Subject: Six-rotor crop sprayer for our dealers

Hello,

We assemble small farm machinery and sell it through rural dealers to contractors and co-operatives. They want an electric six-rotor spraying drone for plots too small or wet for a tractor. We expect to sell 200 a year.

It must carry 16 litres (16 kg) of liquid and spray up to 4 litres a minute, evenly, over a strip at least 4 m wide from 1.5 m above the crop. With a full tank it should hover for 7 minutes. Take-off mass must stay under 45 kg, and full thrust must be at least 1.8 times the take-off weight, for gusts.

Please use the battery packs that we already sell with chargers: 44.4 V, 11 Ah, 75 x 208 x 92 mm, 2.7 kg each, good for 275 A. The operator changes them in the field without tools. Our autopilot has two satellite antennas, which need clear sky and at least 500 mm between them.

Ready to fly, the machine must be no wider than 2.7 m, because it starts from farm tracks. For transport, one person without tools must get it into a space 1.25 m wide, 1.6 m long and 0.8 m high, standing on its own feet.

It works at 0 to 40 °C in drifting spray and dust, and is rinsed every evening. It must take a level 3 g landing with a full tank.

Parts and labour should stay below 3,500 US dollars without packs. We have ordinary metal and plastics suppliers, but nobody who can make or cut carbon laminate. Two fitters do the assembly with hand tools and a small press.

Regards,
Purchasing

The designer's answer:

**What the numbers ask for**

I budget 20.8 kg dry with packs, so 36.8 kg with 16 kg of liquid. Without carbon the frame may run over, so I size for 40 kg. Hover is then 392 / 6 = 65 N a rotor, and 1.8 times the weight is 118 N. I design each arm for 140 N. A level 3 g landing puts 40 x 9.81 x 3 / 4 = 294 N on each of four legs.

**Six rotors on a 1,630 mm circle**

The motors stand 815 mm from the centre, and so 815 mm from each other. Propellers of 712 mm leave 103 mm between tips.

The blades should give 140 N at 4,300 rpm for 5 N m, which is the motor's peak torque. Hover needs about 2,900 rpm and 5 x 65 / 140 = 2.3 N m, against 2.5 N m rated. At 110 rpm per volt the motor runs free at 4,880 rpm on 44.4 V, so 4,300 needs no gearbox if windings, leads and packs lose under 5.3 V, to be tested on nearly empty packs. Two 6901 bearings carry the shaft, and a clip under the lower one takes the thrust.

Hover costs 2.3 N m x 304 rad/s = 0.70 kW at the shaft. At an assumed 75 % efficiency that is 21 A a rotor, 126 A in all. One pack would last under 5 minutes, and its 275 A falls short of full thrust, where 5 N m at 0.087 N m per ampere takes 58 A a rotor, about 350 A in all. Two packs in parallel give 22 Ah x 0.8 / 126 A = 8.4 minutes.

**Spraying evenly**

Nozzles under the motors would need no extra structure. Seen from the front, though, those motors stand at 408 and 815 mm each side, so the gaps would be 407, 815 and 407 mm, and four hoses would cross folding joints, where a boom needs two. A transverse boom lets me place four 110° nozzles at an even 776 mm. Their fans meet 0.27 m below the tips. Four size 03 nozzles pass about 4.7 l/min at 3 bar, within the pump's 5 l/min.

The price is that the outer nozzles, at 1,164 mm, hang almost under the rotor tips at 1,171 mm, where drift is likeliest. The tips are air-induction ones, because plain ones of the same size make finer drops, which carry farther to bystanders; drift and leaf cover have to be tested.

**Arms that thrust holds shut**

The arms must fold, and I fold them down. To fold up, they would need the pivot above the tube and the latch below, and full thrust would pull the joint open with 140 x 0.383 = 54 N m, or about 825 N on a latch 65 mm from the pivot. I put the pivot 35 mm below the tube's axis and the latch on top. Thrust then presses the butting faces together, and the latch holds only the outer arm's weight, about 70 N at rest and 210 N in a 3 g landing, or 8 MPa of shear in its pin. Its pin wedges down a 6° tooth to take out play, and a ball-lock pin secures it. Two friction washers slow the falling arm.

This fold sets the arm height. The pod's end is 442 mm from the pivot, so with the arms 485 mm up and the pivots at 450 mm, the folded pods hang 8 mm above the floor.

The tubes are aluminium 6061-T6, 40 x 1.2 mm. Bending at the outer root clamp is 140 x 0.658 = 92 N m, or 67 MPa. A 30 mm tube with the same wall would not yield either, at 123 MPa against about 276, but would bend 2.4 times as far.

Both hinge halves are sawn from one extrusion and then milled. At 2,400 halves a year this removes much of the milling, and it is a choice that the cost aim decides.

**Tank, packs and frame**

Two 2 mm laser-cut plates, 46 mm apart, hold slit clamps for the arms and posts for the legs. Packs on the canopy would sit some 220 mm higher than between the towers of a saddle-shaped tank, so I use the saddle. The tank is rotation-moulded HDPE, because 200 a year do not pay for a blow mould.

The packs must not load the tank, so two bent 5052 cradles hang from the frame and carry both. The tank takes 540 N in a 3 g landing and the packs 160 N, so each of the four hanger screws carries 175 N if they share it evenly. That bends a cradle's ear to 175 x 14.7 / 29.3 = 88 MPa, or about 96 at the rear, because the packs sit 46 mm behind the middle. The sheet yields at about 190. The packs slide into the tray from the open tail and are held by hook-and-loop straps.

**Landing gear and boom from one tube**

Legs, skids, brace and boom are all 20 x 1 mm 6061-T6 tube, sawn and, where bolted, drilled. If the skids slide outward on mud, a front leg, which has no brace, bends like a cantilever: 294 N x 157 mm / 270 mm³ = 171 MPa at the socket's mouth, against a yield of about 276. The boom clamps to the rear legs. Its wings fold 75° forward, to lie between the folded arms, and a pin locks them at both ends.

**Where moulds pay**

- Blades (1,200 of each hand a year), pod covers (1,200) and skid tees (800) are injection-moulded in PA6-GF30.
- The two brace tees have a slanted branch that would need an angled slide, so they are sintered in PA12, as are the two mast feet.
- The shells are vacuum-formed ASA.

Each blade pulls about 2.2 kN at full speed. It swings on a bronze bush over a steel spacer, held between hub and strap, so the bolt is supported at both ends.

**Power, leads and liquid**

Each pack feeds a varnished distribution board through its own 180 A plug, which sees 175 A at full thrust if they share evenly, and bears 300 A for 10 s if not. Each rotor has its own 70 A fuse and none is common, so a short in one arm does not cut off the other five, provided that its fuse blows before the packs' own protection trips. If the packs trip first, the machine falls. The packs are already on sale, so their trip delay stands: the fuse must be quicker, or give way to an electronic cut-out that is, proved by shorting one arm on the bench. Leads run inside the arm tubes, with slack for the fold. The speed controllers are potted and screwed to the aluminium roofs of the pods. Gasket, grommets and a seam seal close the shells, but folded arms leave their tubes open to the body at the hinges. Rinsed like that with bare tubes, the body would take in water, and so would the pods, because the outer tubes then hang with their open ends up. Each inner tube therefore has a rubber bung round its leads at the body end, and each outer tube one at the pod end, with a 6 mm drain hole above it. Even a full outer tube, with 300 mm of water, presses on its bung with only 2.9 kPa x 1,110 mm² = 3 N, and a shoulder in the motor mount backs it.

Liquid passes a strainer, a three-way cock, the flow meter and the pump, then a tee to each half of the boom.

**Assembly and service**

Root clamps, board and top plate go onto the bottom plate. Complete arms slide in, are clamped and plug in. Lower shell, tank, legs, boom and skids follow, then avionics, canopy and propellers. The motor shaft slides through its bearings by hand, so once a motor is unscrewed from its pod, the bell comes off after one clip. The strainer screws off for cleaning.

**Drift, a short in one arm, and rinse water**

The model below lacks one cure: a fuse or cut-out that is quicker than the packs' own protection. To choose it, I need the packs' trip delay at the current of a short. Until it is proved, and drift and rinsing are tested, all three hold up the release: drift can harm bystanders, and a tripped pack or a wet board can bring the machine down.

**Check against the brief**

- 16 litres: to be tested by filling to the neck.
- 4 l/min: to be tested; the nozzles' rating gives 4.7.
- Even 4 m strip: to be tested, since rotor wash changes the pattern.
- 7 minutes' hover: 8.4 estimated; to be tested.
- Take-off mass under 45 kg: 36.8 kg budgeted, nearer 40 likely in aluminium; to be weighed.
- Thrust 1.8 times weight: 840 / 392 = 2.1 calculated; to be tested.
- Customer's packs, changed without tools: met: two packs give 550 A for the 350 needed, fit with 4 mm to spare between their guides, and are held by straps and plugs.
- Antennas 500 mm apart with clear sky: met, 636 mm apart and above the rotors.
- Width ready to fly, 2.7 m: met, 2.44 m over the outer nozzles' plugs.
- Transport space: met, about 1.13 x 1.36 x 0.72 m.
- One person, no tools: the joints need none; to be tried, with about 24 kg to lift, or 18.6 without packs. The boom must fold before the side and front arms. Only friction holds the folded blades, which need a strap if they swing out on the road, and the 8 mm under the pods, less what the foam sleeves give, demands a flat load bed. I must ask you whether yours are; if not, longer legs must lift the pods, and the height leaves 80 mm for that.
- Spray, dust, rinsing, 0 to 40 °C: to be tested, spread and folded; bungs shut the folded tubes.
- Level 3 g landing: to be tested by dropping; legs and cradle ears hold by calculation. The same landing on one skid would put about 340 MPa in its front leg and bend it. That stays open; a 2 mm wall would bring it to about 200.
- 3,500 dollars: not costed; quotes and assembly hours must settle it before release. The shared hinge extrusion, the single small tube size, the rotation-moulded tank and injection moulds only for repeated pieces serve it.
- Two fitters, hand tools, small press: not enough for the tank's spin-welded fittings, so its maker must weld them in; the rest is to be tried.

design.py (build123d, millimetres) builds the pieces and their assembly, and ends with product, the parts list, where each made piece names the folder of its shop programs. Its other words: bodies: what moves as one, the first standing still; joins: how the copies of a body hold; joints: a tree, each at 0 in the pose drawn; stops: copies that meet at the end of a range; springs: their two ends; cables: drawn only; order: each copy with the way it comes from, and how far; show: about six seconds of the product at work; carries: the load of its use; yearly: how many are made in a year; spec: the ratings, loads, sizes and flows of such a product; drives: what moves each axis; tools: tool points with their payload; balances: it walks, flies, swims or balances. Part 1 of 4:

FILE: design.py
"""Six-rotor crop sprayer: 16 litre tank, arms that fold down, four nozzles on a boom. The tail faces -y."""
import functools
import math
from bisect import bisect

from build123d import *


# ---- Layout
ARM_Z = 485  # arm axes over the floor
ARM_COUNT, ARM_STEP = 6, 60
MOTOR_R, HINGE_R = 815, 432
ROTOR_ANGLES = (70, 62, 80, 58, 144, 142)
BLADE_LAGS = ((-4, 4), (1, -2), (-7, 6), (-2, 3), (1, -1), (3, -2))

# ---- Screw holes, by thread: ISO 273 clearance and coarse pitch
CLEAR = {3: 3.4, 4: 4.5, 5: 5.5, 6: 6.6}
PITCH = {3: 0.5, 4: 0.7, 5: 0.8, 6: 1.0}
LEAD_IN, SMALL_LEAD_IN = 0.5, 0.3

# ---- Centre frame
PLATE_T, PLATE_FLAT, PLATE_CORNER = 2, 168, 20
PLATE_GAP = 46
TOP_OPENING = 150
WINDOW_R, WINDOW_L, WINDOW_W = 133, 34, 22  # lightening slot over and under each arm root
CLAMP_RS, CLAMP_W, CLAMP_T, CLAMP_SLIT, CLAMP_BOLT_Y = (104, 157), 60, 10, 3, 25
CLINCH_NUTS = {4: (5.4, 7.9, 2), 6: (8.7, 11, 4)}  # by thread: hole, body and height
STANDOFF_HOLE = 4.2
LEAD_Y, LEAD_XS, LEAD_D, LEAD_HOLE = -13, (-24, -10, 10, 24), 7, 10  # battery leads: plus on the left, minus on the right
WIRE_HOLE_Y, WIRE_HOLE_D, GLAND_R = -100, 20, 5.5
GLAND_WIRES = (2.5, 2, 3.5, 3, 3, 3)  # round the gland: flow meter, pump signal, pump, status lamp, left and right antenna
POST_ANGLES, POST_R, POST_SHIFT, POST_W, POST_BACK = (30, 150, 210, 330), 161, 25, 10, 5
POST_SCREW_Z, POST_TAP = 10, 8
BOARD_FLAT, BOARD_T, BOARD_LIFT, BOARD_SCREW_R = 62, 2, 10, 50
SOCKET_R, XT60_L, XT60_W, XT60_H, XT60_PIN_X, XT60_PIN_Y, XT60_HOLE = 46, 17, 16, 8, 2, 3.6, 2.7  # Amass XT60PW
LEAD_PAD_HOLE, POWER_SOCKET_Y, PUMP_SOCKET_Y, BOARD_HOLE = 5.5, 46, -52, 3.2
PILLAR_H, PLATFORM_L, PLATFORM_W, PLATFORM_T = 22, 104, 66, 1.5

# ---- Shells
SHELL_FLAT, SHELL_CORNER, SHELL_H, SHELL_T, SHELL_DRAFT, SEAM = 175, 24, 33, 2, 3, 1.2
SEAL_LAP, SEAL_T, SEAL_WEB, SEAL_RELIEF_R = 5, 1.4, 1.7, 7  # the seal's web is squeezed in the seam, and its flange lies inside both shells
LEG_OPENING, HANGER_OPENING, LEAD_OPENING_L, LEAD_OPENING_W, LEAD_OPENING_Y = 33, 18, 68, 26, -18  # in the lower shell's floor
GASKET_W, GASKET_T = 8, 8  # squeezed to 6
SHELL_EDGE, SHOULDER_EDGE = 4, 7
SHOULDER_SLOPE = 16
CROWN_Z, CROWN_EDGE, CROWN_FOOT_Z, CROWN_SPREAD, CROWN_DOME, CROWN_PEAK_Y = 71, 10, 30, 23, 1100, -45
CROWN_X, CROWN_Y, CROWN_TAIL, CROWN_NOSE, CROWN_CORNER = 105, 130, (76, 125), (62, 118), 30
GROMMET_HOLE, GROMMET_D, GROMMET_LIP = 44, 52, 2
AERIAL_Z, AERIAL_SHIFT, AERIAL_OUT, AERIAL_H, AERIAL_HOLE = -16, 16, 20, 168, 6.5
STATUS_W, STATUS_T, STATUS_Z = 54, 16, -2

# ---- Arm tubes
TUBE_D, TUBE_WALL = 40, 1.2
TUBE_BORE, BONDED_BORE = 40.2, 40.3  # root clamps and the bonded pod, for drawn tube to EN 754-7 (+-0.15)
SPIGOT_D, SPIGOT_L, SLEEVE_BORE = 39.8, 49, 39.85  # the tubes' turned ends (js8) and the hinge's clamps (JS7), which are too stiff to close on a drawn tube
ROOT_R, ROOT_SCREW_R, TUBE_STOP, TUBE_END_R = 86, 92, 6, 745
BUNG_L, DRAIN_D = 10, 6  # bungs keep rinse water out of body and pods while the arms are folded
INNER_BUNG_R, OUTER_BUNG_R = ROOT_SCREW_R + 4, TUBE_END_R - BUNG_L
DRAIN_R = OUTER_BUNG_R - DRAIN_D / 2  # in the top wall, so that a folded arm doesn't drain into the pod cover's mouth
INNER_BORES = ((4.4, 5, -6), (4.4, -5, -6), (2, 0, 0))  # lead, y, z: plus, minus, signal
OUTER_BORES = ((4.4, 10.5, 8), (4.4, 5, 1.5), (2, 5.5, 12), (4.4, -8, -6), (4.4, -11, -0.3), (4.4, -12, 6))  # the same, and three phases
PEG_HOLE, RIVET_D, RIVET_HOLE = 4.2, 4, 4.1  # for the root screw's tip, and for blind rivets
PHASE_HOLE_R, PHASE_HOLE_D = 650, 14
MAST_R, FOOT_D, FOOT_TIP_D, FOOT_TOP, ROD_D, ROD_THREAD = 318, 16, 10, 48, 5, 11  # with its 50 g head the mast sways at 29 Hz; the rotors run at 37 to 72
SADDLE_L, SADDLE_TOP, SADDLE_RIVET_X = 46, 22.5, 15
ROD_SEAT_D, ROD_SEAT_L = 5.2, 20
ANTENNA_Z, ANTENNA_D, ANTENNA_H, ANTENNA_TAB = 172, 32, 62, 30
ROD_L = ROD_SEAT_L + ANTENNA_Z - FOOT_TOP + ROD_THREAD

# ---- Arm hinge, about the point where its faces meet on the tube's axis
SLEEVE_AF, SLEEVE_FLAT, SLEEVE_L, SLEEVE_HOLE = 45, 20, 56, 36
PIVOT_DROP, EAR_R, EAR_ROOT, PIVOT_HOLE = 35, 11, 18, 6
FORK_GAP, HEEL_H, LEAD_CHAMFER = 10, 11, 1
BRAKE_D, BRAKE_T, DISC_T = 20, 0.5, 0.8  # a disc spring squeezes the fork on two friction washers: 2 x 0.3 x 640 N x 7.2 = 2.8 N m
TONGUE_W = FORK_GAP - 2 * BRAKE_T
LINER_BORE, LINER_FLANGE = 32, 2  # plastic bushes keep the leads off the hinge's edges
LUG_X, LUG_L, LUG_DROP, PINCH_DROP, SLIT_W, SLIT_END = 35, 9, 31, 26.5, 3, 26
RIVET_X, ROOT_FILLET = 47, 4.2
RIB_W, RIB_TOP = 10, 37.5
PIN_D, PIN_HOLE, PIN_BEARING, PIN_Z, LATCH_PIVOT_X, CATCH_X = 4, 3.98, 4.05, 30, 14, -12
TOOTH_TOP, TOOTH_WEDGE, RAMP_FOOT = 33, 6, 27  # the catch pin wedges down the tooth and draws the butting faces together
TAKE_UP = 0.6  # under the latch's roof, so that it can follow the wedge as that wears
SAFETY_X, SAFETY_HOLE, SAFETY_CLEAR, SAFETY_PULL = 4.5, 4.1, 4.5, 24  # a ball-lock pin through latch and rib
SAFETY_SIDES = (-1, -1, 1, 1, 1, -1)
LATCH_NOSE, LATCH_TAIL, LATCH_W, LATCH_GAP, LATCH_ROOF, LATCH_FOOT = -20, 34, 16, 10.3, 2.5, 24.5
FOLD, LATCH_LIFT = 90, 14
SPRING_X, SPRING_D, SPRING_WIRE, SPRING_FREE, SPRING_SEAT_Z, SPRING_SEAT_D, SPRING_STEP_Z = 27, 6, 0.7, 17, 24, 6.5, 27
SPRING_L = RIB_TOP - SPRING_SEAT_Z

# ---- Pod, about the point where the motor's axis crosses the tube's
POD_SLEEVE_X, POD_SLEEVE_D, POD_RIVET_XS = -155, 44, (-140, -95)
BOX_X0, BOX_X1, BOX_W, BOX_Z0, BOX_Z1, BOX_CORNER = -75, 57, 54, 8, 34, 6
BULKHEAD_X, BOX_WALL, BOX_ROOF, POCKET_CORNER = -60, 2.5, 4.5, 6
POD_POST_XS, POD_POST_D, POD_POST_TAP = (-44, 30), 8, 8
MOTOR_SCREW, SINK_D, CLIP_HOLE = 16, 9.4, 22  # half the motor's screw square
VENT_X, VENT_Z, VENT_D = 8, 20, 4
LAMP_Z, LAMP_PITCH, LAMP_D, LAMP_HOLE = 22, 11, 5, 5.1
COVER_R, COVER_T, COVER_X0, COVER_RAKE, WELL_D = 24.5, 2, -63, 25, 7
ESC_X0, ESC_X1, ESC_W, ESC_Z0, ESC_PLATE, ESC_SCREW_XS, ESC_SCREW_Y = -30, 21, 40, -4, 3.5, (-34, 26.5), 16
ESC_Z1 = BOX_Z1 - BOX_ROOF  # its heat plate lies on the mount's roof: 19 W in hover, 10 K over the air that the rotor blows on the mount
POD_PLUG_Y, POD_PLUG_Z, PLUG_OUT, PLUG_IN, MR60_W, MR60_H, MR60_PITCH = 13, 8, 10, 7.5, 20, 9, 6
SIGNAL_W, SIGNAL_H, SIGNAL_OUT, SIGNAL_IN, SIGNAL_Z = 9, 5, 5, 3.5, 16

# ---- Motor, heights from the tube's axis
BASE_D, BASE_Z0, BASE_Z1, BASE_FOOT_D = 100, 41, 44, 56
TOWER_D, TOWER_STEP_D, TOWER_STEP_Z, TOWER_TOP, TOWER_HOLE = 32, 36, 47, 65, 21
SHAFT_D, BEARING_D, BEARING_W, BEARING_SEAT = 12, 24, 6, 23.98  # 6901 C3 in an N7 seat, with retaining compound; it still grips at 80 C
SHAFT_PRESS, SHAFT_HEAD_D, SHAFT_HEAD_H, SHAFT_END = 0.04, 16, 2, 30.5
JOURNAL_D = SHAFT_D - 0.01  # the inner rings slide on it, so that the wave shim preloads them
CLIP_GROOVE, CLIP_GROOVE_W, CLIP_T = 9, 1.15, 1.1  # DIN 6799
STATOR_D, STATOR_Z0, STATOR_Z1, SLOTS, POLES = 96, 49, 61, 36, 42
AIR_GAP, MAGNET_T, RING_D, RING_Z0, RING_Z1 = 0.4, 2.2, 104.4, 48, 62
RING_SEAT, RING_LEDGE = RING_D + 0.04, 1  # room for the adhesive
TERMINAL_X, TERMINAL_L, TERMINAL_W, TERMINAL_Z = -41, 8, 20, 38
AIR_WINDOW_R, AIR_WINDOW_L, AIR_WINDOW_W = 38, 34, 11.5  # under the coils, in the base
BELL_D, BELL_Z0, BELL_Z1, BELL_ROOF, BELL_EDGE, BELL_BOSS_D, HUB_Z = 108, 45, 68, 2.5, 1.5, 46, 72

# ---- Propeller
PROP_R, BOLT_R, ROOT_W, ROOT_T, ROOT_L = 356, 40, 32, 6.5, 12
SPACER_D, SPACER_BORE, BUSH_D, BUSH_BORE, BUSH_L, ROOT_HOLE = 8, 5.2, 12, 8.04, 6, 12.1  # the bushed eye's edge bears 23 MPa in hover, and 50 at 4300 rpm (2.2 kN)
HUB_FOOT_T, HUB_POST_H, HUB_W, HUB_SCREW_X, HUB_SCREW_Y, HUB_LOBE_R = 4, 10, 20, 9, 15, 4.5
GRIP_D, WASHER_T = 28, 1  # the faces and nylon washers that hold a root
WAVE_D, WAVE_GAP, ROOT_PLAY = 16, 1.25, 0.35  # a wave spring gives the friction; the steel shim round it leaves the root room to swell, and 0.7 degree to tilt
STRAP_T, STRAP_TAP, STOP_D, SPINE_W, BLADE_SWING = 3, 9, 8, 12, 120
STRAP_WINDOW_L, STRAP_WINDOW_W = 22, 10
PILOT_D, PILOT_H = SHAFT_HEAD_D + 0.05, SHAFT_HEAD_H + 0.3
STOP_X = BOLT_R - (ROOT_W + STOP_D) / 2 / math.sin(math.radians(BLADE_SWING))
BLADE_SPACER_L = 2 * WASHER_T + ROOT_T + WAVE_GAP
STRAP_Z = HUB_POST_H + BLADE_SPACER_L
BLADE_Z = HUB_Z + HUB_POST_H + WASHER_T + ROOT_T / 2
BLADE_ROWS = [  # from the bolt: distance, chord, leading edge, thickness, pitch angle, height of the edges
    (ROOT_L, ROOT_W, ROOT_W / 2, ROOT_T, 0, ROOT_T),
    (34, 34, 16, 5.8, 12, 3),
    (62, 48, 16, 5, 19, 1),
    (92, 62, 18, 4.5, 18.5, 1),
    (135, 57, 18, 4.2, 16, 1),
    (195, 47, 17, 3.6, 13, 1),
    (255, 38, 15, 2.8, 10.5, 1),
    (298, 31, 13, 2.3, 9, 1),
    (PROP_R - BOLT_R, 26, 10, 2, 8.5, 1),
]
BLADE_CAMBER, BLADE_SECTIONS = 0.05, 22  # 64 N at 2900 rpm in hover, 140 N and 5 N m at 4300

# ---- Landing gear and boom
PIPE_D, PIPE_WALL, PIPE_BORE, BONDED_PIPE_BORE = 20, 1, 20.2, 20.3  # for drawn tube to EN 754-7 (+-0.1)
SKID_X, SKID_L, FOAM_D, FOAM_BORE, FOAM_L = 308, 556, 38, 19.5, 172
SKID_Z = FOAM_D / 2
LEG_Y, SPLAY, BRACE_Z = 75, 22, 95
TEE_D, TEE_RUN, TEE_SEAT, TEE_BRANCH, TEE_BOLT, TEE_THROAT, TEE_PAD_D, TEE_PAD = 26, 40, 16, 46, 34, 17, 9, 15
TEE_DRAFT, MOULDED_BORE, PRINTED_BORE = 0.6, 20.2, 20.3
LEG_SOCKET_D, LEG_SOCKET_L, LEG_SOCKET_HEAD, LEG_SOCKET_BOLT, LEG_SCREW_Y, LEG_SCREW_TAP = 28, 56, 22, 42, 7.5, 12
LEG_POST_D, LEG_POST_SCREW_X = 26, 8
BOOM_Z, BOOM_PIVOT_X, BOOM_END_X, BOOM_FOLD = 150, 294, 1190, 75  # folded so far, the boom lies between the folded arms
KNUCKLE_W, KNUCKLE_L, KNUCKLE_BORE_L, PLUG_HEAD, PLUG_L, PLUG_D, BOOM_HOLE, WAVE_T = 24, 72, 42, 20, 30, 17.7, 6.1, 0.5
BOOM_TONGUE, BOOM_SLOT, BOOM_SLOT_X, QUADRANT_R, QUADRANT_X = 9.9, 10, 27, 22.5, -3
LOCK_R, LOCK_D, LOCK_HOLE, LOCK_PULL = 16, 5, 5.05, 32  # a ball-lock pin holds the boom spread or folded
COLLAR_D, COLLAR_H, COLLAR_BOLT, COLLAR_EAR, COLLAR_SLIT = 26, 16, 17, 24, 4
BOOM_Y = -LEG_Y + (COLLAR_D + KNUCKLE_W) / 2
NOZZLE_PITCH, NOZZLE_INLET, NOZZLE_INLET_Z, NOZZLE_CAP_Z = 776, 53, -29, -72
METER_X, METER_Z = 165, 124

# ---- Tank, in the product's frame
TANK_WALL, TANK_EDGE = 3, 7
SADDLE_X, SADDLE_Z, TOWER_Z, WING_Z = 96, 330, 425, 348
TOWER_X, SHOULDER_X, WING_X = 127, 158, 292
TANK_FRONT = [(64, 140), (114, 188, 50), (137, 255), (WING_X, 331), (WING_X, WING_Z), (SHOULDER_X, WING_Z), (TOWER_X, TOWER_Z), (99, TOWER_Z), (SADDLE_X, SADDLE_Z)]
TANK_TAIL, TANK_NOSE, PUMP_FLOOR_Z = -195, 280, 208
TANK_SIDE = [(TANK_TAIL, 234), (-170, 150), (30, PUMP_FLOOR_Z), (135, PUMP_FLOOR_Z), (TANK_NOSE, 315), (TANK_NOSE, 362), (175, 362), (85, 445), (TANK_TAIL, 445)]
WING_BACK = [(100, -118), (215, -118), (268, -62), (400, -62), (400, 400), (100, 400)]  # the legs pass in front of this line
NOSE_CORNER = [(220, 118), (66, 295), (220, 295)]
GROOVE_R, GROOVE_Z, GROOVE_OUT = 12, 280, 4
NECK_Y, NECK_D, NECK_TOP, NECK_HOLE, NECK_PITCH, CAP_D, CAP_H = 212, 84, 362, 76, 4, 100, 24
HANGER_X, HANGER_Y, HANGER_D, HANGER_L = 110, 115, 14, 24
HANGER_INSERT_D, HANGER_FLANGE, INSERT_D, INSERT_L, FLANGE_T = 12, 22, 8, 10, 3  # spin-weld inserts M6 and M4
CRADLE_SCREWS = ((-162, 365), (-162, 395), (-20, 380), (HANGER_Y, 365), (HANGER_Y, 395))  # y, z
CRADLE_T, CRADLE_Y0, CRADLE_Z0, CRADLE_Z1, CRADLE_FOOT_Z = 2, -176, 352, 408, 334
CRADLE_EAR_W, CRADLE_EAR_X, CRADLE_FOOT_W, CRADLE_FOOT_X, CRADLE_WINDOW_W = 44, 122, 26, 72, 32
CRADLE_WINDOWS = ((-92, -38), (-2, 92))
CRADLE_EAR_CORNER, CRADLE_BREAK = 3, 0.3  # the cut edges of web and ears are broken on both faces
OUTLET_Y, OUTLET_D, BREATHER_X, BREATHER_D = -135, 28, 112, 10
OUTLET_THREAD, OUTLET_PITCH, OUTLET_NECK_L, OUTLET_BORE, OUTLET_CAP_D, STRAINER_H = 32, 2, 13, 22, 40, 30
COCK_Z, COCK_D, COCK_L, COCK_PLUG_D, COCK_BORE, COCK_PORT_X = -30, 26, 26, 18, 7, 40
PUSH_IN = {12: (23, 21), 10: (21, 19), 8: (18.5, 16)}  # push-in sockets by hose: depth and outside diameter
PUMP_Y, PUMP_SCREW_X, PUMP_SCREW_Y, PUMP_DROP, PUMP_FOOT, PUMP_OUTLET_X = 80, 35, 35, 33, 3, 50
PUMP_HEAD_X, PUMP_HEAD_W, PUMP_STEM, TEE_STOP, TEE_HALF = 61, 54, 25, 10, 24
PACK_W, PACK_L, PACK_H, PACK_Y0, PACK_GAP = 75, 208, 92, -150, 2
TRAY_W, TRAY_T, TRAY_LIP, TRAY_HOOD, HOOD_PLAY, TRAY_SCREW_X, TRAY_SCREW_YS = 176, 1.5, 10, 40, 2.5, 81, (-120, -40, 40)
GUIDE_D, GUIDE_H, PAD_T, BUFFER_GAP, BUFFER_T, BUFFER_H = 8, 14, 1, 6, 7, 36
BELT_X, BELT_W, BELT_T = 30, 25, 1.5
MAIN_PLUG_L, MAIN_PLUG_W, MAIN_PLUG_T, MAIN_PLUG_Y, MAIN_PIN = 54, 24, 13, -180, 6  # mated; half the pitch of its 8 mm contacts
MAIN_PLUG_PLACES = ((4, 368, 42), (54, 386, 0))  # x, z, lean
BALANCE_Y, BALANCE_PLACES = -165, ((-4, 386, 80), (76, 375, -15))  # the packs' balance plugs

# ---- Sizes that follow
FLOOR_PLATE_Z = ARM_Z - PLATE_GAP / 2 - PLATE_T
TOP_PLATE_Z = ARM_Z + PLATE_GAP / 2
BOARD_Z = FLOOR_PLATE_Z + PLATE_T + BOARD_LIFT
PLATFORM_Z = BOARD_Z + BOARD_T + PILLAR_H
TRAY_Z = CRADLE_FOOT_Z + CRADLE_T
PUMP_Z = PUMP_FLOOR_Z - FLANGE_T
HANGER_Z = FLOOR_PLATE_Z - HANGER_L
SHELL_FLOOR_Z = ARM_Z - SHELL_H
PUMP_INLET_X = PUMP_HEAD_X + PUMP_STEM
TOWER_LEAN = math.degrees(math.atan2(TANK_FRONT[-2][0] - SADDLE_X, TOWER_Z - SADDLE_Z))
PACK_Z = TRAY_Z + TRAY_T + PAD_T
SIDES = (1, -1)
CORNERS = [(sx, sy) for sx in SIDES for sy in SIDES]
X, Y, Z = Vector(1, 0, 0), Vector(0, 1, 0), Vector(0, 0, 1)
UP = (Align.CENTER, Align.CENTER, Align.MIN)


def sin(a):
    return math.sin(math.radians(a))


def cos(a):
    return math.cos(math.radians(a))


def tan(a):
    return math.tan(math.radians(a))


def turned(x, y, a):
    return x * cos(a) - y * sin(a), x * sin(a) + y * cos(a)


def leg_x(z):
    return SKID_X - (z - SKID_Z) * tan(SPLAY)


def along_leg(z):
    return (z - SKID_Z) / cos(SPLAY)


def post_shift(a):
    """The posts stand toward the side arms, the aerials away from them."""
    return -POST_SHIFT if a % 180 < 90 else POST_SHIFT


def tower_spot(side, y, z, off=0):
    """A point off the inner wall of a tower, and the way from there into the saddle."""
    out = Vector(-side * cos(TOWER_LEAN), 0, sin(TOWER_LEAN))
    return Vector(side * (SADDLE_X + (z - SADDLE_Z) * tan(TOWER_LEAN)), y, z) + out * off, out


def tank_floor(y):
    (y0, z0), (y1, z1) = TANK_SIDE[1:3]
    return z0 + (z1 - z0) * (y - y0) / (y1 - y0)


LEG_L = along_leg(FLOOR_PLATE_Z) - LEG_SOCKET_HEAD - TEE_SEAT
BRACE_L = 2 * (leg_x(BRACE_Z) - TEE_SEAT)
BOOM_MIDDLE_L = 2 * (BOOM_PIVOT_X - KNUCKLE_L + KNUCKLE_BORE_L)
BOOM_WING_X = BOOM_PIVOT_X + KNUCKLE_W / 2 + PLUG_HEAD
COLLAR_SCREW_X = leg_x(BOOM_Z) + COLLAR_BOLT / cos(SPLAY)
OUTLET_TILT = math.degrees(math.atan(tank_floor(1) - tank_floor(0)))
CLAMP_BOLTS = [turned(r, s * CLAMP_BOLT_Y, k * ARM_STEP) for k in range(ARM_COUNT) for r in CLAMP_RS for s in SIDES]
POSTS = [turned(POST_R, post_shift(a), a) for a in POST_ANGLES]
BOARD_SCREWS = [turned(BOARD_SCREW_R, 0, a) for a in POST_ANGLES]
LEG_POSTS = [(sx * leg_x(FLOOR_PLATE_Z), sy * LEG_Y) for sx, sy in CORNERS]
LEG_SCREWS = [(x, y + s * LEG_SCREW_Y) for x, y in LEG_POSTS for s in SIDES]
HANGERS = [(sx * HANGER_X, sy * HANGER_Y) for sx, sy in CORNERS]
LEG_POST_SCREWS = [(x + s * LEG_POST_SCREW_X, y) for x, y in LEG_POSTS for s in SIDES]
LEG_OPENINGS = [(sx * leg_x(SHELL_FLOOR_Z + SHELL_T / 2), sy * LEG_Y) for sx, sy in CORNERS]
ESC_SCREWS = [(x, s * ESC_SCREW_Y) for x in ESC_SCREW_XS for s in SIDES]
GLAND_HOLES = [turned(GLAND_R, 0, 60 * k) for k in range(len(GLAND_WIRES))]
LOCK_HOLES = [turned(LOCK_R, 0, a) for a in (-BOOM_FOLD, 0)]
BREATHERS = [(s * BREATHER_X, 0) for s in SIDES]  # let the air out of the towers as the tank fills
PUMP_SCREWS = [(sx * PUMP_SCREW_X, PUMP_Y + sy * PUMP_SCREW_Y) for sx, sy in CORNERS]
TRAY_SCREWS = [(s * TRAY_SCREW_X, y) for s in SIDES for y in TRAY_SCREW_YS]
MOTOR_SCREWS = [(sx * MOTOR_SCREW, sy * MOTOR_SCREW) for sx, sy in CORNERS]
HUB_SCREWS = [(sx * HUB_SCREW_X, sy * HUB_SCREW_Y) for sx, sy in CORNERS]


# ---- Features that many pieces share
def aim(at, way):
    """A place whose z points along way."""
    return Plane(origin=at, z_dir=way).location


def rod(d, at, way, length, mode=Mode.ADD):
    with Locations(aim(at, way)):
        Cylinder(d / 2, length, align=UP, mode=mode)


def drill(d, at, way, depth):
    rod(d, at, way, depth, Mode.SUBTRACT)


def tap(d, at, way, depth):
    """A blind thread, drilled three pitches deeper."""
    drill(d, at, way, depth)
    drill(d - PITCH[d], at, way, depth + 3 * PITCH[d])


def lead_in(d, at, way, size=LEAD_IN):
    with Locations(aim(at, way)):
        Cone(d / 2 + size, d / 2, size, align=UP, mode=Mode.SUBTRACT)


def block(x0, x1, y0, y1, z0, z1, mode=Mode.ADD):
    with Locations((min(x0, x1), min(y0, y1), min(z0, z1))):
        Box(abs(x1 - x0), abs(y1 - y0), abs(z1 - z0), align=Align.MIN, mode=mode)


def outline(points):
    """A closed outline through (x, y) or (x, y, corner radius)."""
    corners = [p[:2] for p in points]
    area = sum(a[0] * b[1] - a[1] * b[0] for a, b in zip(corners, corners[1:] + corners[:1]))
    with BuildSketch() as sketch:
        Polygon(*(corners if area > 0 else corners[::-1]), align=None)
        for x, y, *radius in points:
            if radius and radius[0]:
                fillet(sketch.vertices().sort_by_distance((x, y, 0))[0], radius[0])
    return sketch.sketch


def mirrored(half):
    return half + [(-p[0], *p[1:]) for p in half[::-1]]


def bent_strip(path, t):
    """The section of a sheet of thickness t whose middle follows the path; its bends have the inner radius t."""
    points = [Vector(p) for p in path]
    runs = [(b - a).normalized() for a, b in zip(points, points[1:])]
    faces = []
    for side in SIDES:
        face = []
        for p, u, v in zip(points, [runs[0], *runs], [*runs, runs[-1]]):
            corner, turn = p + Z.cross(u + v) * (side * t / 2 / (1 + u.dot(v))), side * u.cross(v).Z
            face.append((corner.X, corner.Y, 0 if abs(turn) < 0.01 else t if turn > 0 else 2 * t))
        faces.append(face)
    return outline(faces[0] + faces[1][::-1])


def twelve_flats(flat, corner):
    return outline([(*turned(flat / cos(15), 0, 15 + 30 * k), corner) for k in range(12)])


def spin(points, mode=Mode.ADD):
    """Revolves (radius, z) points about z."""
    revolve(Plane.XZ * outline(points), Axis.Z, mode=mode)


def sharp_edges(part):
    faces = {}
    for face in part.faces():
        for edge in face.edges():
            faces.setdefault(edge, []).append(face)
    return [e for e, f in faces.items() if len(f) == 2 and f[0].normal_at(e @ 0.5).get_angle(f[1].normal_at(e @ 0.5)) > 1]


def pipe(d, wall, start, end, holes=()):
    """A tube along x; holes: (diameter, x, the wall's direction, through both walls)."""
    with BuildPart() as tube:
        with BuildSketch(Plane.YZ.offset(start)):
            Circle(d / 2)
            Circle(d / 2 - wall, mode=Mode.SUBTRACT)
        extrude(amount=end - start)
        for size, x, way, both in holes:
            drill(size, X * x + way * d, -way, 2 * d if both else d)
    return tube.part


def spacer(d, bore, length, edge):
    with BuildPart() as sleeve:
        Cylinder(d / 2, length, align=UP)
        chamfer(sleeve.edges().filter_by(GeomType.CIRCLE), edge)
        drill(bore, (0, 0, 0), Z, length)
    return sleeve.part


# ---- Centre frame
def plate_blank():
    with BuildSketch() as sketch:
        add(twelve_flats(PLATE_FLAT, PLATE_CORNER))
        with PolarLocations(WINDOW_R, ARM_COUNT):
            SlotOverall(WINDOW_L, WINDOW_W, rotation=90, mode=Mode.SUBTRACT)
        with Locations(*POSTS):
            Circle(CLEAR[3] / 2, mode=Mode.SUBTRACT)
        with Locations(*LEG_SCREWS):
            Circle(CLEAR[5] / 2, mode=Mode.SUBTRACT)
        with Locations(*CLAMP_BOLTS):
            Circle(CLEAR[4] / 2, mode=Mode.SUBTRACT)
        with Locations((0, WIRE_HOLE_Y)):
            Circle(WIRE_HOLE_D / 2, mode=Mode.SUBTRACT)
    return sketch.sketch


def make_bottom_plate():
    blank = plate_blank()
    with BuildPart() as plate:
        with BuildSketch():
            add(blank)
            for places, d in (([(x, LEAD_Y) for x in LEAD_XS], LEAD_HOLE), (BOARD_SCREWS, STANDOFF_HOLE), (HANGERS, CLEAR[6])):
                with Locations(*places):
                    Circle(d / 2, mode=Mode.SUBTRACT)
        extrude(amount=PLATE_T)
    return plate.part


def make_top_plate():
    blank = plate_blank()
    with BuildPart() as plate:
        with BuildSketch():
            add(blank)
            Circle(TOP_OPENING / 2, mode=Mode.SUBTRACT)
            with Locations(*LEG_POST_SCREWS):
                Circle(CLEAR[3] / 2, mode=Mode.SUBTRACT)
            with PolarLocations(ROOT_SCREW_R, ARM_COUNT):
                Circle(CLINCH_NUTS[4][0] / 2, mode=Mode.SUBTRACT)
            with Locations(*HANGERS):  # key access to the tank screws
                Circle(6, mode=Mode.SUBTRACT)
        extrude(amount=PLATE_T)
    return plate.part


def make_root_clamp():
    """A ring about the tube's axis, slit on one side. It is screwed to the bottom plate by itself; the bolts from the top plate draw it shut, at 2 N m."""
    half = PLATE_GAP / 2
    with BuildPart() as clamp:
        Box(CLAMP_T, CLAMP_W, PLATE_GAP)
        drill(TUBE_BORE, (-CLAMP_T, 0, 0), X, 2 * CLAMP_T)
        lead_in(TUBE_BORE, X * CLAMP_T / 2, -X)
        block(-CLAMP_T, CLAMP_T, 0, CLAMP_W, -CLAMP_SLIT / 2, CLAMP_SLIT / 2, Mode.SUBTRACT)
        for s in SIDES:
            drill(CLEAR[4], (0, s * CLAMP_BOLT_Y, half), -Z, half)
            drill(4, (0, s * CLAMP_BOLT_Y, -half), Z, half)
    return clamp.part


def wall_spot(z, shift=0, depth=0):
    """A point on a flat of the shells that faces +x, depth under its outside, and the way out there."""
    out = Vector(cos(SHELL_DRAFT), 0, math.copysign(sin(SHELL_DRAFT), z))
    return Vector(SHELL_FLAT - abs(z) * tan(SHELL_DRAFT), shift, z) - out * depth, out


def make_shell_post():
    """Spaces the plates; its roof-shaped face takes a screw of each shell."""
    ridge, half = SHELL_FLAT - SHELL_T / cos(SHELL_DRAFT) - POST_R, PLATE_GAP / 2
    eave = ridge - half * tan(SHELL_DRAFT)
    with BuildPart() as post:
        extrude(Plane.XZ * outline([(-POST_BACK, -half), (eave, -half), (ridge, 0), (eave, half), (-POST_BACK, half)]), POST_W / 2, both=True)
        drill(2 * SEAL_RELIEF_R, (ridge - SEAL_T - LEAD_IN + math.sqrt(SEAL_RELIEF_R ** 2 - SEAL_LAP ** 2), -POST_W, 0), Y, 2 * POST_W)
        for s in SIDES:
            tap(3, (0, 0, s * half), -s * Z, POST_TAP)
            spot, out = wall_spot(s * POST_SCREW_Z, depth=SHELL_T)
            tap(3, spot - X * POST_R, -out, POST_TAP)
    return post.part


def make_leg_post():
    """Stands between the plates over a leg's socket, so that both plates take the leg's bending."""
    with BuildPart() as post:
        Cylinder(LEG_POST_D / 2, PLATE_GAP, align=UP)
        chamfer(post.edges().filter_by(GeomType.CIRCLE), LEAD_IN)
        for s in SIDES:
            drill(CLEAR[5], Y * s * LEG_SCREW_Y, Z, PLATE_GAP)
            tap(3, (s * LEG_POST_SCREW_X, 0, PLATE_GAP), -Z, POST_TAP)  # holds it in line on the top plate
    return post.part


def make_distribution_board():
    with BuildPart() as board:
        extrude(twelve_flats(BOARD_FLAT, 0), BOARD_T)
        for x, y in BOARD_SCREWS:
            drill(BOARD_HOLE, (x, y, 0), Z, BOARD_T)
        for x in LEAD_XS:
            drill(LEAD_PAD_HOLE, (x, LEAD_Y, 0), Z, BOARD_T)
        for s in SIDES:
            for k in range(ARM_COUNT):
                drill(XT60_HOLE, (*turned(SOCKET_R + XT60_PIN_X, s * XT60_PIN_Y, k * ARM_STEP), 0), Z, BOARD_T)
    return board.part


def make_controller_platform():
    with BuildPart() as platform:
        with BuildSketch():
            RectangleRounded(PLATFORM_L, PLATFORM_W, 8)
            with Locations(*BOARD_SCREWS):
                Circle(CLEAR[3] / 2, mode=Mode.SUBTRACT)
        extrude(amount=PLATFORM_T)
    return platform.part


# ---- Shells, about the centre of the arms' plane
def flats_at(z, flat, wall):
    return Pos(0, 0, z) * twelve_flats(flat, SHELL_CORNER - wall)


def crown_at(z, grow):
    (tail_x, tail_y), (nose_x, nose_y) = CROWN_TAIL, CROWN_NOSE
    with BuildSketch() as plan:
        with BuildLine():
            for s in SIDES:
                ThreePointArc((s * tail_x, -tail_y), (s * CROWN_X, 0), (s * nose_x, nose_y))
            ThreePointArc((nose_x, nose_y), (0, CROWN_Y), (-nose_x, nose_y))
            ThreePointArc((tail_x, -tail_y), (0, -CROWN_Y), (-tail_x, -tail_y))
        make_face()
        fillet(plan.vertices(), CROWN_CORNER)
        offset(amount=grow)
    return Pos(0, 0, z) * plan.sketch


@functools.cache
def canopy_form(wall, start=0):
    """All that the canopy covers, wall under its outside, from the height start."""
    flat = SHELL_FLAT - wall / cos(SHELL_DRAFT)
    eave = SHELL_H - wall * (1 / cos(SHOULDER_SLOPE) - tan(SHOULDER_SLOPE))
    eave_flat, rise = flat - eave * tan(SHELL_DRAFT), 19
    lean = CROWN_SPREAD / (CROWN_Z - CROWN_FOOT_Z)
    inset = wall * math.hypot(1, lean)
    with BuildPart() as crown:
        loft([crown_at(CROWN_FOOT_Z, CROWN_SPREAD - inset), crown_at(CROWN_Z + 1, -lean - inset)], ruled=True)
        with Locations((0, CROWN_PEAK_Y, CROWN_Z - CROWN_DOME)):
            Sphere(CROWN_DOME - wall, rotation=(0, 90, 0), mode=Mode.INTERSECT)
        fillet(crown.faces().filter_by(GeomType.SPHERE).edges(), CROWN_EDGE - wall)
    with BuildPart() as form:
        loft([flats_at(start, flat - start * tan(SHELL_DRAFT), wall), flats_at(eave, eave_flat, wall), flats_at(eave + rise, eave_flat - rise / tan(SHOULDER_SLOPE), wall)], ruled=True)
        fillet(form.edges().filter_by_position(Axis.Z, eave - 0.01, eave + 0.01).filter_by(lambda e: e.bounding_box().size.Z < 0.01), SHOULDER_EDGE - wall)
        add(crown.part)
    return form.part


@functools.cache
def belly_form(wall, start=0):
    flat, floor = SHELL_FLAT - wall / cos(SHELL_DRAFT), SHELL_H - wall
    with BuildPart() as form:
        loft([flats_at(-floor, flat - floor * tan(SHELL_DRAFT), wall), flats_at(-start, flat - start * tan(SHELL_DRAFT), wall)], ruled=True)
        fillet(form.faces().sort_by(Axis.Z)[0].edges(), SHELL_EDGE - wall)
    return form.part


def shell_holes(side):
    """(diameter, point outside, way in) of the holes in the upper (1) or lower (-1) shell's sides."""
    holes = [(GROMMET_HOLE, X * SHELL_FLAT, X, k * ARM_STEP) for k in range(ARM_COUNT)]
    holes += [(CLEAR[3], *wall_spot(side * POST_SCREW_Z, post_shift(a)), a) for a in POST_ANGLES]
    if side < 0:
        holes += [(AERIAL_HOLE, *wall_spot(AERIAL_Z, -math.copysign(AERIAL_SHIFT, post_shift(a))), a) for a in POST_ANGLES[2:]]
    return [(d, (spot + out).rotate(Axis.Z, a), -out.rotate(Axis.Z, a)) for d, spot, out, a in holes]


def belly_openings():
    """Each is shut by a grommet or by the floor gasket."""
    with BuildSketch() as sketch:
        for places, d in ((LEG_OPENINGS, LEG_OPENING), (HANGERS, HANGER_OPENING), ([(0, WIRE_HOLE_Y)], WIRE_HOLE_D)):
            with Locations(*places):
                Circle(d / 2)
        with Locations((0, LEAD_OPENING_Y)):
            RectangleRounded(LEAD_OPENING_L, LEAD_OPENING_W, 8)
    return sketch.sketch


def make_floor_gasket():
    """Closed-cell foam round the battery leads, between the bottom plate and the lower shell."""
    with BuildPart() as gasket:
        with BuildSketch():
            RectangleRounded(LEAD_OPENING_L + 2 + 2 * GASKET_W, LEAD_OPENING_W + 2 + 2 * GASKET_W, 8 + GASKET_W)
            RectangleRounded(LEAD_OPENING_L + 2, LEAD_OPENING_W + 2, 8, mode=Mode.SUBTRACT)
        extrude(amount=GASKET_T)
    return gasket.part


def make_canopy():
    outside, inside = canopy_form(0, SEAM / 2), canopy_form(SHELL_T, -1)
    with BuildPart() as canopy:
        add(outside)
        add(inside, mode=Mode.SUBTRACT)
        for d, at, way in shell_holes(1):
            drill(d, at, way, 8)
    return canopy.part


def make_lower_shell():
    outside, inside, openings = belly_form(0, SEAM / 2), belly_form(SHELL_T, -1), belly_openings()
    with BuildPart() as shell:
        add(outside)
        add(inside, mode=Mode.SUBTRACT)
        extrude(Pos(0, 0, -SHELL_H) * openings, SHELL_EDGE, mode=Mode.SUBTRACT)
        for d, at, way in shell_holes(-1):
            drill(d, at, way, 8)
    return shell.part


# ---- Arms; the tubes lie along x at their radius
INNER_HOLES = [(PEG_HOLE, ROOT_SCREW_R, Z, False), (RIVET_HOLE, HINGE_R - RIVET_X, Y, True)]
INNER_TUBE = (TUBE_D, TUBE_WALL, ROOT_R, HINGE_R - TUBE_STOP - LINER_FLANGE, INNER_HOLES)
MAST_TUBE = (*INNER_TUBE[:4], INNER_HOLES + [(RIVET_HOLE, MAST_R + s * SADDLE_RIVET_X, Z, False) for s in SIDES])  # in the wall that thrust compresses
OUTER_TUBE = (TUBE_D, TUBE_WALL, HINGE_R + TUBE_STOP + LINER_FLANGE, TUBE_END_R,
              [(RIVET_HOLE, HINGE_R + RIVET_X, Y, True), (PHASE_HOLE_D, PHASE_HOLE_R, Z, False), (DRAIN_D, DRAIN_R, Z, False), *[(RIVET_HOLE, MOTOR_R + x, -Z, False) for x in POD_RIVET_XS]])


def spigot(sizes, way):
    """The turned end of a tube as (x, radius), from its lead-in to its run-out; way: -1 toward the body, 1 toward the motor."""
    end, r = sizes[2 if way > 0 else 3], SPIGOT_D / 2
    return [(end, r - SMALL_LEAD_IN), (end + way * SMALL_LEAD_IN, r), (end + way * SPIGOT_L, r), (end + way * (SPIGOT_L + LEAD_IN), r + LEAD_IN)]


def arm_tube(sizes, way):
    blank, profile = pipe(*sizes), spigot(sizes, way)
    with BuildPart() as tube:
        add(blank)
        revolve(outline([*profile, (profile[0][0], profile[-1][1])]), Axis.X, mode=Mode.SUBTRACT)
    return tube.part


def make_inner_tube():
    return arm_tube(INNER_TUBE, -1)


def make_mast_tube():
    return arm_tube(MAST_TUBE, -1)


def make_outer_tube():
    return arm_tube(OUTER_TUBE, 1)


def hinge_section(low=PIVOT_DROP + EAR_R, high=RIB_TOP):
    """The extrusion of both hinge halves, as (y, z): an octagon with a keel below and a rib above."""
    a, f, r = SLEEVE_AF / 2, SLEEVE_FLAT / 2, RIB_W / 2
    half = [(f, -low), (f, -a), (a, -f), (a, f), (f, a), (r, a), (r, high)]
    return mirrored(half)


def hinge_half(way, ear, rib):
    """way: -1 toward the body, 1 toward the motor; ear and rib: side outlines, as (x, z)."""
    a, toe = SLEEVE_AF / 2, LUG_L / 2 + ROOT_FILLET + 1
    lug = outline(mirrored([(LUG_L / 2, -LUG_DROP, 1), (LUG_L / 2, -a, ROOT_FILLET), (toe, -a), (toe, 1 - a)]))
    with BuildPart() as half:
        extrude(Plane.YZ * outline(mirrored(hinge_section()[1:5])), SLEEVE_L, dir=X * way)
        extrude(Plane.XZ * ear, (SLEEVE_FLAT if way < 0 else TONGUE_W) / 2, both=True)
        extrude(Plane.XZ * rib, RIB_W / 2, both=True)
        extrude(Plane.XZ * (Pos(way * LUG_X, 0) * lug), SLEEVE_FLAT / 2, both=True)
        drill(SLEEVE_HOLE, (0, 0, 0), X * way, SLEEVE_L)
        drill(SLEEVE_BORE, X * way * TUBE_STOP, X * way, SLEEVE_L)
        lead_in(SLEEVE_BORE, X * way * SLEEVE_L, -X * way)
        lead_in(SLEEVE_HOLE, (0, 0, 0), X * way, LEAD_CHAMFER)
        with BuildSketch(Plane.XY.offset(-LUG_DROP)):  # the clamp's slit
            with Locations((way * SLEEVE_L, 0)):
                SlotOverall(2 * (SLEEVE_L - SLIT_END), SLIT_W)
        extrude(amount=LUG_DROP / 2, mode=Mode.SUBTRACT)
        drill(CLEAR[3], (way * LUG_X, 0, -PINCH_DROP), -Y, SLEEVE_FLAT / 2)
        drill(3, (way * LUG_X, 0, -PINCH_DROP), Y, SLEEVE_FLAT / 2)
        drill(RIVET_HOLE, (way * RIVET_X, -a, 0), Y, SLEEVE_AF)
        drill(PIVOT_HOLE, (0, -a, -PIVOT_DROP), Y, SLEEVE_AF)
    return half.part


def ear_outline(way):
    a = SLEEVE_AF / 2
    with BuildSketch() as ear:
        with Locations((0, -PIVOT_DROP)):
            Circle(EAR_R)
        toe, top = way * (EAR_ROOT + ROOT_FILLET), EAR_R - PIVOT_DROP
        add(outline([(0, 1 - a), (0, -PIVOT_DROP), (way * EAR_R * cos(25), -PIVOT_DROP - EAR_R * sin(25)), (way * EAR_ROOT, -a, ROOT_FILLET), (toe, -a), (toe, 1 - a)]))
        add(outline([(0, top), (0, -PIVOT_DROP), (-way * EAR_R * sin(42), EAR_R * cos(42) - PIVOT_DROP), (-way * EAR_R * tan(21), top)]))
        if way > 0:  # the heel that ends the fold
            add(outline([(0, -PIVOT_DROP), (-EAR_R * cos(30), EAR_R * sin(30) - PIVOT_DROP), (a - PIVOT_DROP, -PIVOT_DROP), (a - PIVOT_DROP, -PIVOT_DROP - HEEL_H), (0, -PIVOT_DROP - EAR_R)]))
    return ear.sketch


def make_hinge_fork():
    a = SLEEVE_AF / 2
    foot, tip = (CATCH_X + PIN_D / 2 / cos(TOOTH_WEDGE) + (z - PIN_Z) * tan(TOOTH_WEDGE) for z in (a, TOOTH_TOP))
    tooth = outline([(foot - 5, a - 1), (foot - 5, a), (foot, a, ROOT_FILLET), (tip, TOOTH_TOP), (tip + 1.5, TOOTH_TOP), (0, RAMP_FOOT), (0, a - 1)])
    half = hinge_half(-1, ear_outline(-1), tooth)
    with BuildPart() as fork:
        add(half)
        block(-EAR_ROOT - ROOT_FILLET, EAR_ROOT, -FORK_GAP / 2, FORK_GAP / 2, -PIVOT_DROP - EAR_R, -a, Mode.SUBTRACT)
    return fork.part


def make_hinge_tongue():
    a, knee = SLEEVE_AF / 2, SPRING_X - SPRING_SEAT_D
    rib = outline([(0, a - 1), (0, RIB_TOP - TAKE_UP), (4, RIB_TOP - TAKE_UP), (knee - 3, RIB_TOP - 3), (knee, SPRING_STEP_Z, ROOT_FILLET), (LATCH_TAIL, SPRING_STEP_Z),
                   (LATCH_TAIL, a, ROOT_FILLET), (LATCH_TAIL + 5, a), (LATCH_TAIL + 5, a - 1)])
    half = hinge_half(1, ear_outline(1), rib)
    with BuildPart() as tongue:
        add(half)
        drill(PIN_BEARING, (LATCH_PIVOT_X, -RIB_W, PIN_Z), Y, 2 * RIB_W)
        drill(SAFETY_CLEAR, (SAFETY_X, -RIB_W, PIN_Z), Y, 2 * RIB_W)
        drill(SPRING_SEAT_D, (SPRING_X, 0, SPRING_SEAT_Z), Z, SPRING_L)
    return tongue.part


def latch_outline():
    """The tail's lower corner lands on the sleeve when the catch is clear."""
    reach, drop = LATCH_TAIL - LATCH_PIVOT_X, PIN_Z - SLEEVE_AF / 2
    heel = PIN_Z - (drop - reach * sin(LATCH_LIFT)) / cos(LATCH_LIFT)
    top = RIB_TOP + LATCH_ROOF
    return outline([(LATCH_NOSE, LATCH_FOOT, 3), (LATCH_PIVOT_X, LATCH_FOOT), (LATCH_TAIL, heel), (LATCH_TAIL, top, 1), (LATCH_NOSE, top, 1)])


def make_latch():
    with BuildPart() as latch:
        extrude(Plane.XZ * latch_outline(), LATCH_W / 2, both=True)
        block(LATCH_NOSE, LATCH_TAIL, -LATCH_GAP / 2, LATCH_GAP / 2, LATCH_FOOT, RIB_TOP, Mode.SUBTRACT)
        for x in (CATCH_X, LATCH_PIVOT_X):
            drill(PIN_HOLE, (x, -LATCH_W / 2, PIN_Z), Y, LATCH_W)
        drill(SAFETY_HOLE, (SAFETY_X, -LATCH_W / 2, PIN_Z), Y, LATCH_W)
    return latch.part


def make_latch_spring():
    with BuildPart() as spring:
        Cylinder(SPRING_D / 2, SPRING_L, align=UP)
        Cylinder(SPRING_D / 2 - SPRING_WIRE, SPRING_L, align=UP, mode=Mode.SUBTRACT)
    return spring.part


def make_mast_foot():
    """A saddle, riveted on top of the tube before the leads are drawn in."""
    r, low = FOOT_D / 2, TUBE_D / 2 - 2
    with BuildPart() as foot:
        with BuildSketch(Plane.XY.offset(low)):
            RectangleRounded(SADDLE_L, FOOT_D + 2, 4)
        extrude(amount=SADDLE_TOP - low)
        spin([(0, low), (r, low), (r, FOOT_TOP - 12), (FOOT_TIP_D / 2, FOOT_TOP), (0, FOOT_TOP)])
        drill(TUBE_D, (-SADDLE_L, 0, 0), X, 2 * SADDLE_L)
        drill(ROD_SEAT_D, Z * FOOT_TOP, -Z, ROD_SEAT_L)
        for s in SIDES:
            drill(CLEAR[4], X * s * SADDLE_RIVET_X, Z, SADDLE_TOP)
    return foot.part


def make_mast_rod():
    with BuildPart() as mast:
        Cylinder(ROD_D / 2, ROD_L, align=UP)
        chamfer(mast.edges().filter_by(GeomType.CIRCLE), LEAD_IN)
    return mast.part


# ---- Pods
def mount_pocket():
    with BuildSketch() as pocket:
        with Locations(((BULKHEAD_X + BOX_X1 - BOX_WALL) / 2, 0)):
            RectangleRounded(BOX_X1 - BOX_WALL - BULKHEAD_X, BOX_W - 2 * BOX_WALL, POCKET_CORNER)
        with Locations(*[(x, 0) for x in POD_POST_XS]):
            Circle(POD_POST_D / 2, mode=Mode.SUBTRACT)
    return pocket.sketch

def make_motor_mount():
    r, pocket = POD_SLEEVE_D / 2, mount_pocket()
    with BuildPart() as mount:
        case_plan = outline([(BOX_X0, -BOX_W / 2), (BOX_X1, -BOX_W / 2, BOX_CORNER), (BOX_X1, BOX_W / 2, BOX_CORNER), (BOX_X0, BOX_W / 2)])
        extrude(Pos(0, 0, BOX_Z0) * case_plan, BOX_Z1 - BOX_Z0)
        rod(POD_SLEEVE_D, X * POD_SLEEVE_X, X, BULKHEAD_X - POD_SLEEVE_X)
        block(BOX_X0, BULKHEAD_X, -r, r, 0, BOX_Z0)
        extrude(Pos(0, 0, BOX_Z0) * pocket, BOX_Z1 - BOX_ROOF - BOX_Z0, mode=Mode.SUBTRACT)
        drill(BONDED_BORE, X * POD_SLEEVE_X, X, TUBE_END_R - MOTOR_R - POD_SLEEVE_X)
        drill(SLEEVE_HOLE, X * POD_SLEEVE_X, X, BULKHEAD_X - POD_SLEEVE_X + 1)
        lead_in(BONDED_BORE, X * POD_SLEEVE_X, X)
        drill(CLIP_HOLE, Z * BOX_Z1, -Z, BOX_ROOF)
        for x, y in MOTOR_SCREWS:
            drill(CLEAR[4], (x, y, BOX_Z1), -Z, BOX_ROOF)
            lead_in(CLEAR[4], (x, y, ESC_Z1), Z, (SINK_D - CLEAR[4]) / 2)
        for x, y in ESC_SCREWS:
            drill(3, (x, y, BOX_Z1), -Z, BOX_ROOF)
        for s in SIDES:
            drill(VENT_D, (VENT_X, s * BOX_W / 2, VENT_Z), -s * Y, BOX_WALL)
        for x in POD_POST_XS:
            tap(3, (x, 0, BOX_Z0), Z, POD_POST_TAP)
        for x in POD_RIVET_XS:
            drill(RIVET_HOLE, X * x, -Z, r)
        drill(DRAIN_D, X * (DRAIN_R - MOTOR_R), Z, r)
        for k in (-1, 0, 1):
            drill(LAMP_HOLE, (BOX_X1, k * LAMP_PITCH, LAMP_Z), -X, BOX_WALL + 1)
    return mount.part


def trough(wall, past=0):
    """The pod cover's outside, or the room in it: half round below, sides that lean out, a raked end."""
    r, lean, top = COVER_R - wall, 5, BOX_Z0 + past
    foot = (r * cos(lean), -r * sin(lean))
    rim = (foot[0] + (top - foot[1]) * tan(lean), top)
    end = BOX_X1 - 1 - wall / cos(COVER_RAKE)
    with BuildPart() as form:
        with BuildSketch(Plane.YZ.offset(COVER_X0 - past)):
            with BuildLine():
                ThreePointArc(foot, (0, -r), (-foot[0], foot[1]))
                Polyline((-foot[0], foot[1]), (-rim[0], top), rim, foot)
            make_face()
        extrude(amount=2 * BOX_X1 - COVER_X0)
        rake = Plane((end, 0, BOX_Z0), z_dir=(cos(COVER_RAKE), 0, -sin(COVER_RAKE)))
        split(bisect_by=rake, keep=Keep.BOTTOM)
        fillet(form.faces().sort_by(Axis.X)[-1].edges().filter_by(lambda e: e.center().Z < top - 0.01), 4 - wall)
    return form.part


def make_pod_cover():
    outside, inside, seat = trough(0), trough(COVER_T, 1), BOX_Z0
    with BuildPart() as wells:
        for x in POD_POST_XS:
            with Locations((x, 0, -COVER_R)):
                Cone(WELL_D / 2 + 2.2, WELL_D / 2 + 1.6, COVER_R + seat, align=UP)
        add(trough(COVER_T / 2, 1), mode=Mode.INTERSECT)
    with BuildPart() as cover:
        add(outside)
        add(inside, mode=Mode.SUBTRACT)
        add(wells.part)
        for x in POD_POST_XS:
            with Locations((x, 0, -COVER_R - 1)):
                Cone(WELL_D / 2 + 0.6, WELL_D / 2, COVER_R + 1 + seat - COVER_T, align=UP, mode=Mode.SUBTRACT)
            drill(CLEAR[3], (x, 0, seat), -Z, COVER_T)
    return cover.part


# ---- Motors and propellers
def base_windows():
    """One keys the stator by its terminal; five let air to its coils."""
    with BuildSketch() as windows:
        with Locations((TERMINAL_X, 0)):
            RectangleRounded(TERMINAL_L + 0.4, TERMINAL_W + 0.4, 3)
        with PolarLocations(AIR_WINDOW_R, 5, start_angle=-120, angular_range=300):
            RectangleRounded(AIR_WINDOW_W, AIR_WINDOW_L, 5)
    return windows.sketch


def make_motor_base():
    seat, neck, windows = BEARING_SEAT / 2, TOWER_HOLE / 2, base_windows()
    with BuildPart() as base:
        spin([(seat + LEAD_IN, BOX_Z1), (BASE_FOOT_D / 2, BOX_Z1), (BASE_FOOT_D / 2, BASE_Z0), (BASE_D / 2, BASE_Z0), (BASE_D / 2, BASE_Z1),
              (TOWER_STEP_D / 2, BASE_Z1), (TOWER_STEP_D / 2, TOWER_STEP_Z), (TOWER_D / 2, TOWER_STEP_Z), (TOWER_D / 2, TOWER_TOP - LEAD_IN),
              (TOWER_D / 2 - LEAD_IN, TOWER_TOP), (seat + LEAD_IN, TOWER_TOP), (seat, TOWER_TOP - LEAD_IN), (seat, TOWER_TOP - BEARING_W),
              (neck, TOWER_TOP - BEARING_W), (neck, BOX_Z1 + BEARING_W), (seat, BOX_Z1 + BEARING_W), (seat, BOX_Z1 + LEAD_IN)])
        for x, y in MOTOR_SCREWS:
            drill(4, (x, y, BOX_Z1), Z, BASE_Z1 - BOX_Z1)
        extrude(Pos(0, 0, BASE_Z0) * windows, BASE_Z1 - BASE_Z0, mode=Mode.SUBTRACT)
    return base.part


def make_motor_bell():
    r, seat, roof = BELL_D / 2, RING_SEAT / 2, BELL_Z1 - BELL_ROOF
    with BuildPart() as bell:
        spin([(SHAFT_D / 2, roof), (seat - RING_LEDGE, roof), (seat - RING_LEDGE, RING_Z1), (seat, RING_Z1), (seat, BELL_Z0 + LEAD_IN), (seat + LEAD_IN, BELL_Z0),
              (r, BELL_Z0), (r, BELL_Z1 - BELL_EDGE), (r - BELL_EDGE, BELL_Z1), (BELL_BOSS_D / 2, BELL_Z1), (BELL_BOSS_D / 2, HUB_Z),
              (SHAFT_D / 2 + LEAD_IN, HUB_Z), (SHAFT_D / 2, HUB_Z - LEAD_IN)])
        for x, y in HUB_SCREWS:
            drill(3, (x, y, roof), Z, HUB_Z - roof)
    return bell.part


def make_motor_shaft():
    r, fit, head, top = JOURNAL_D / 2, (SHAFT_D + SHAFT_PRESS) / 2, SHAFT_HEAD_D / 2, HUB_Z + SHAFT_HEAD_H
    groove, roof = BOX_Z1 - CLIP_GROOVE_W, BELL_Z1 - BELL_ROOF
    with BuildPart() as shaft:
        spin([(0, SHAFT_END), (r - LEAD_IN, SHAFT_END), (r, SHAFT_END + LEAD_IN), (r, groove), (CLIP_GROOVE / 2, groove), (CLIP_GROOVE / 2, BOX_Z1), (r, BOX_Z1),
              (r, roof - LEAD_IN), (fit, roof), (fit, HUB_Z), (head, HUB_Z), (head, top - LEAD_IN), (head - LEAD_IN, top), (0, top)])
    return shaft.part
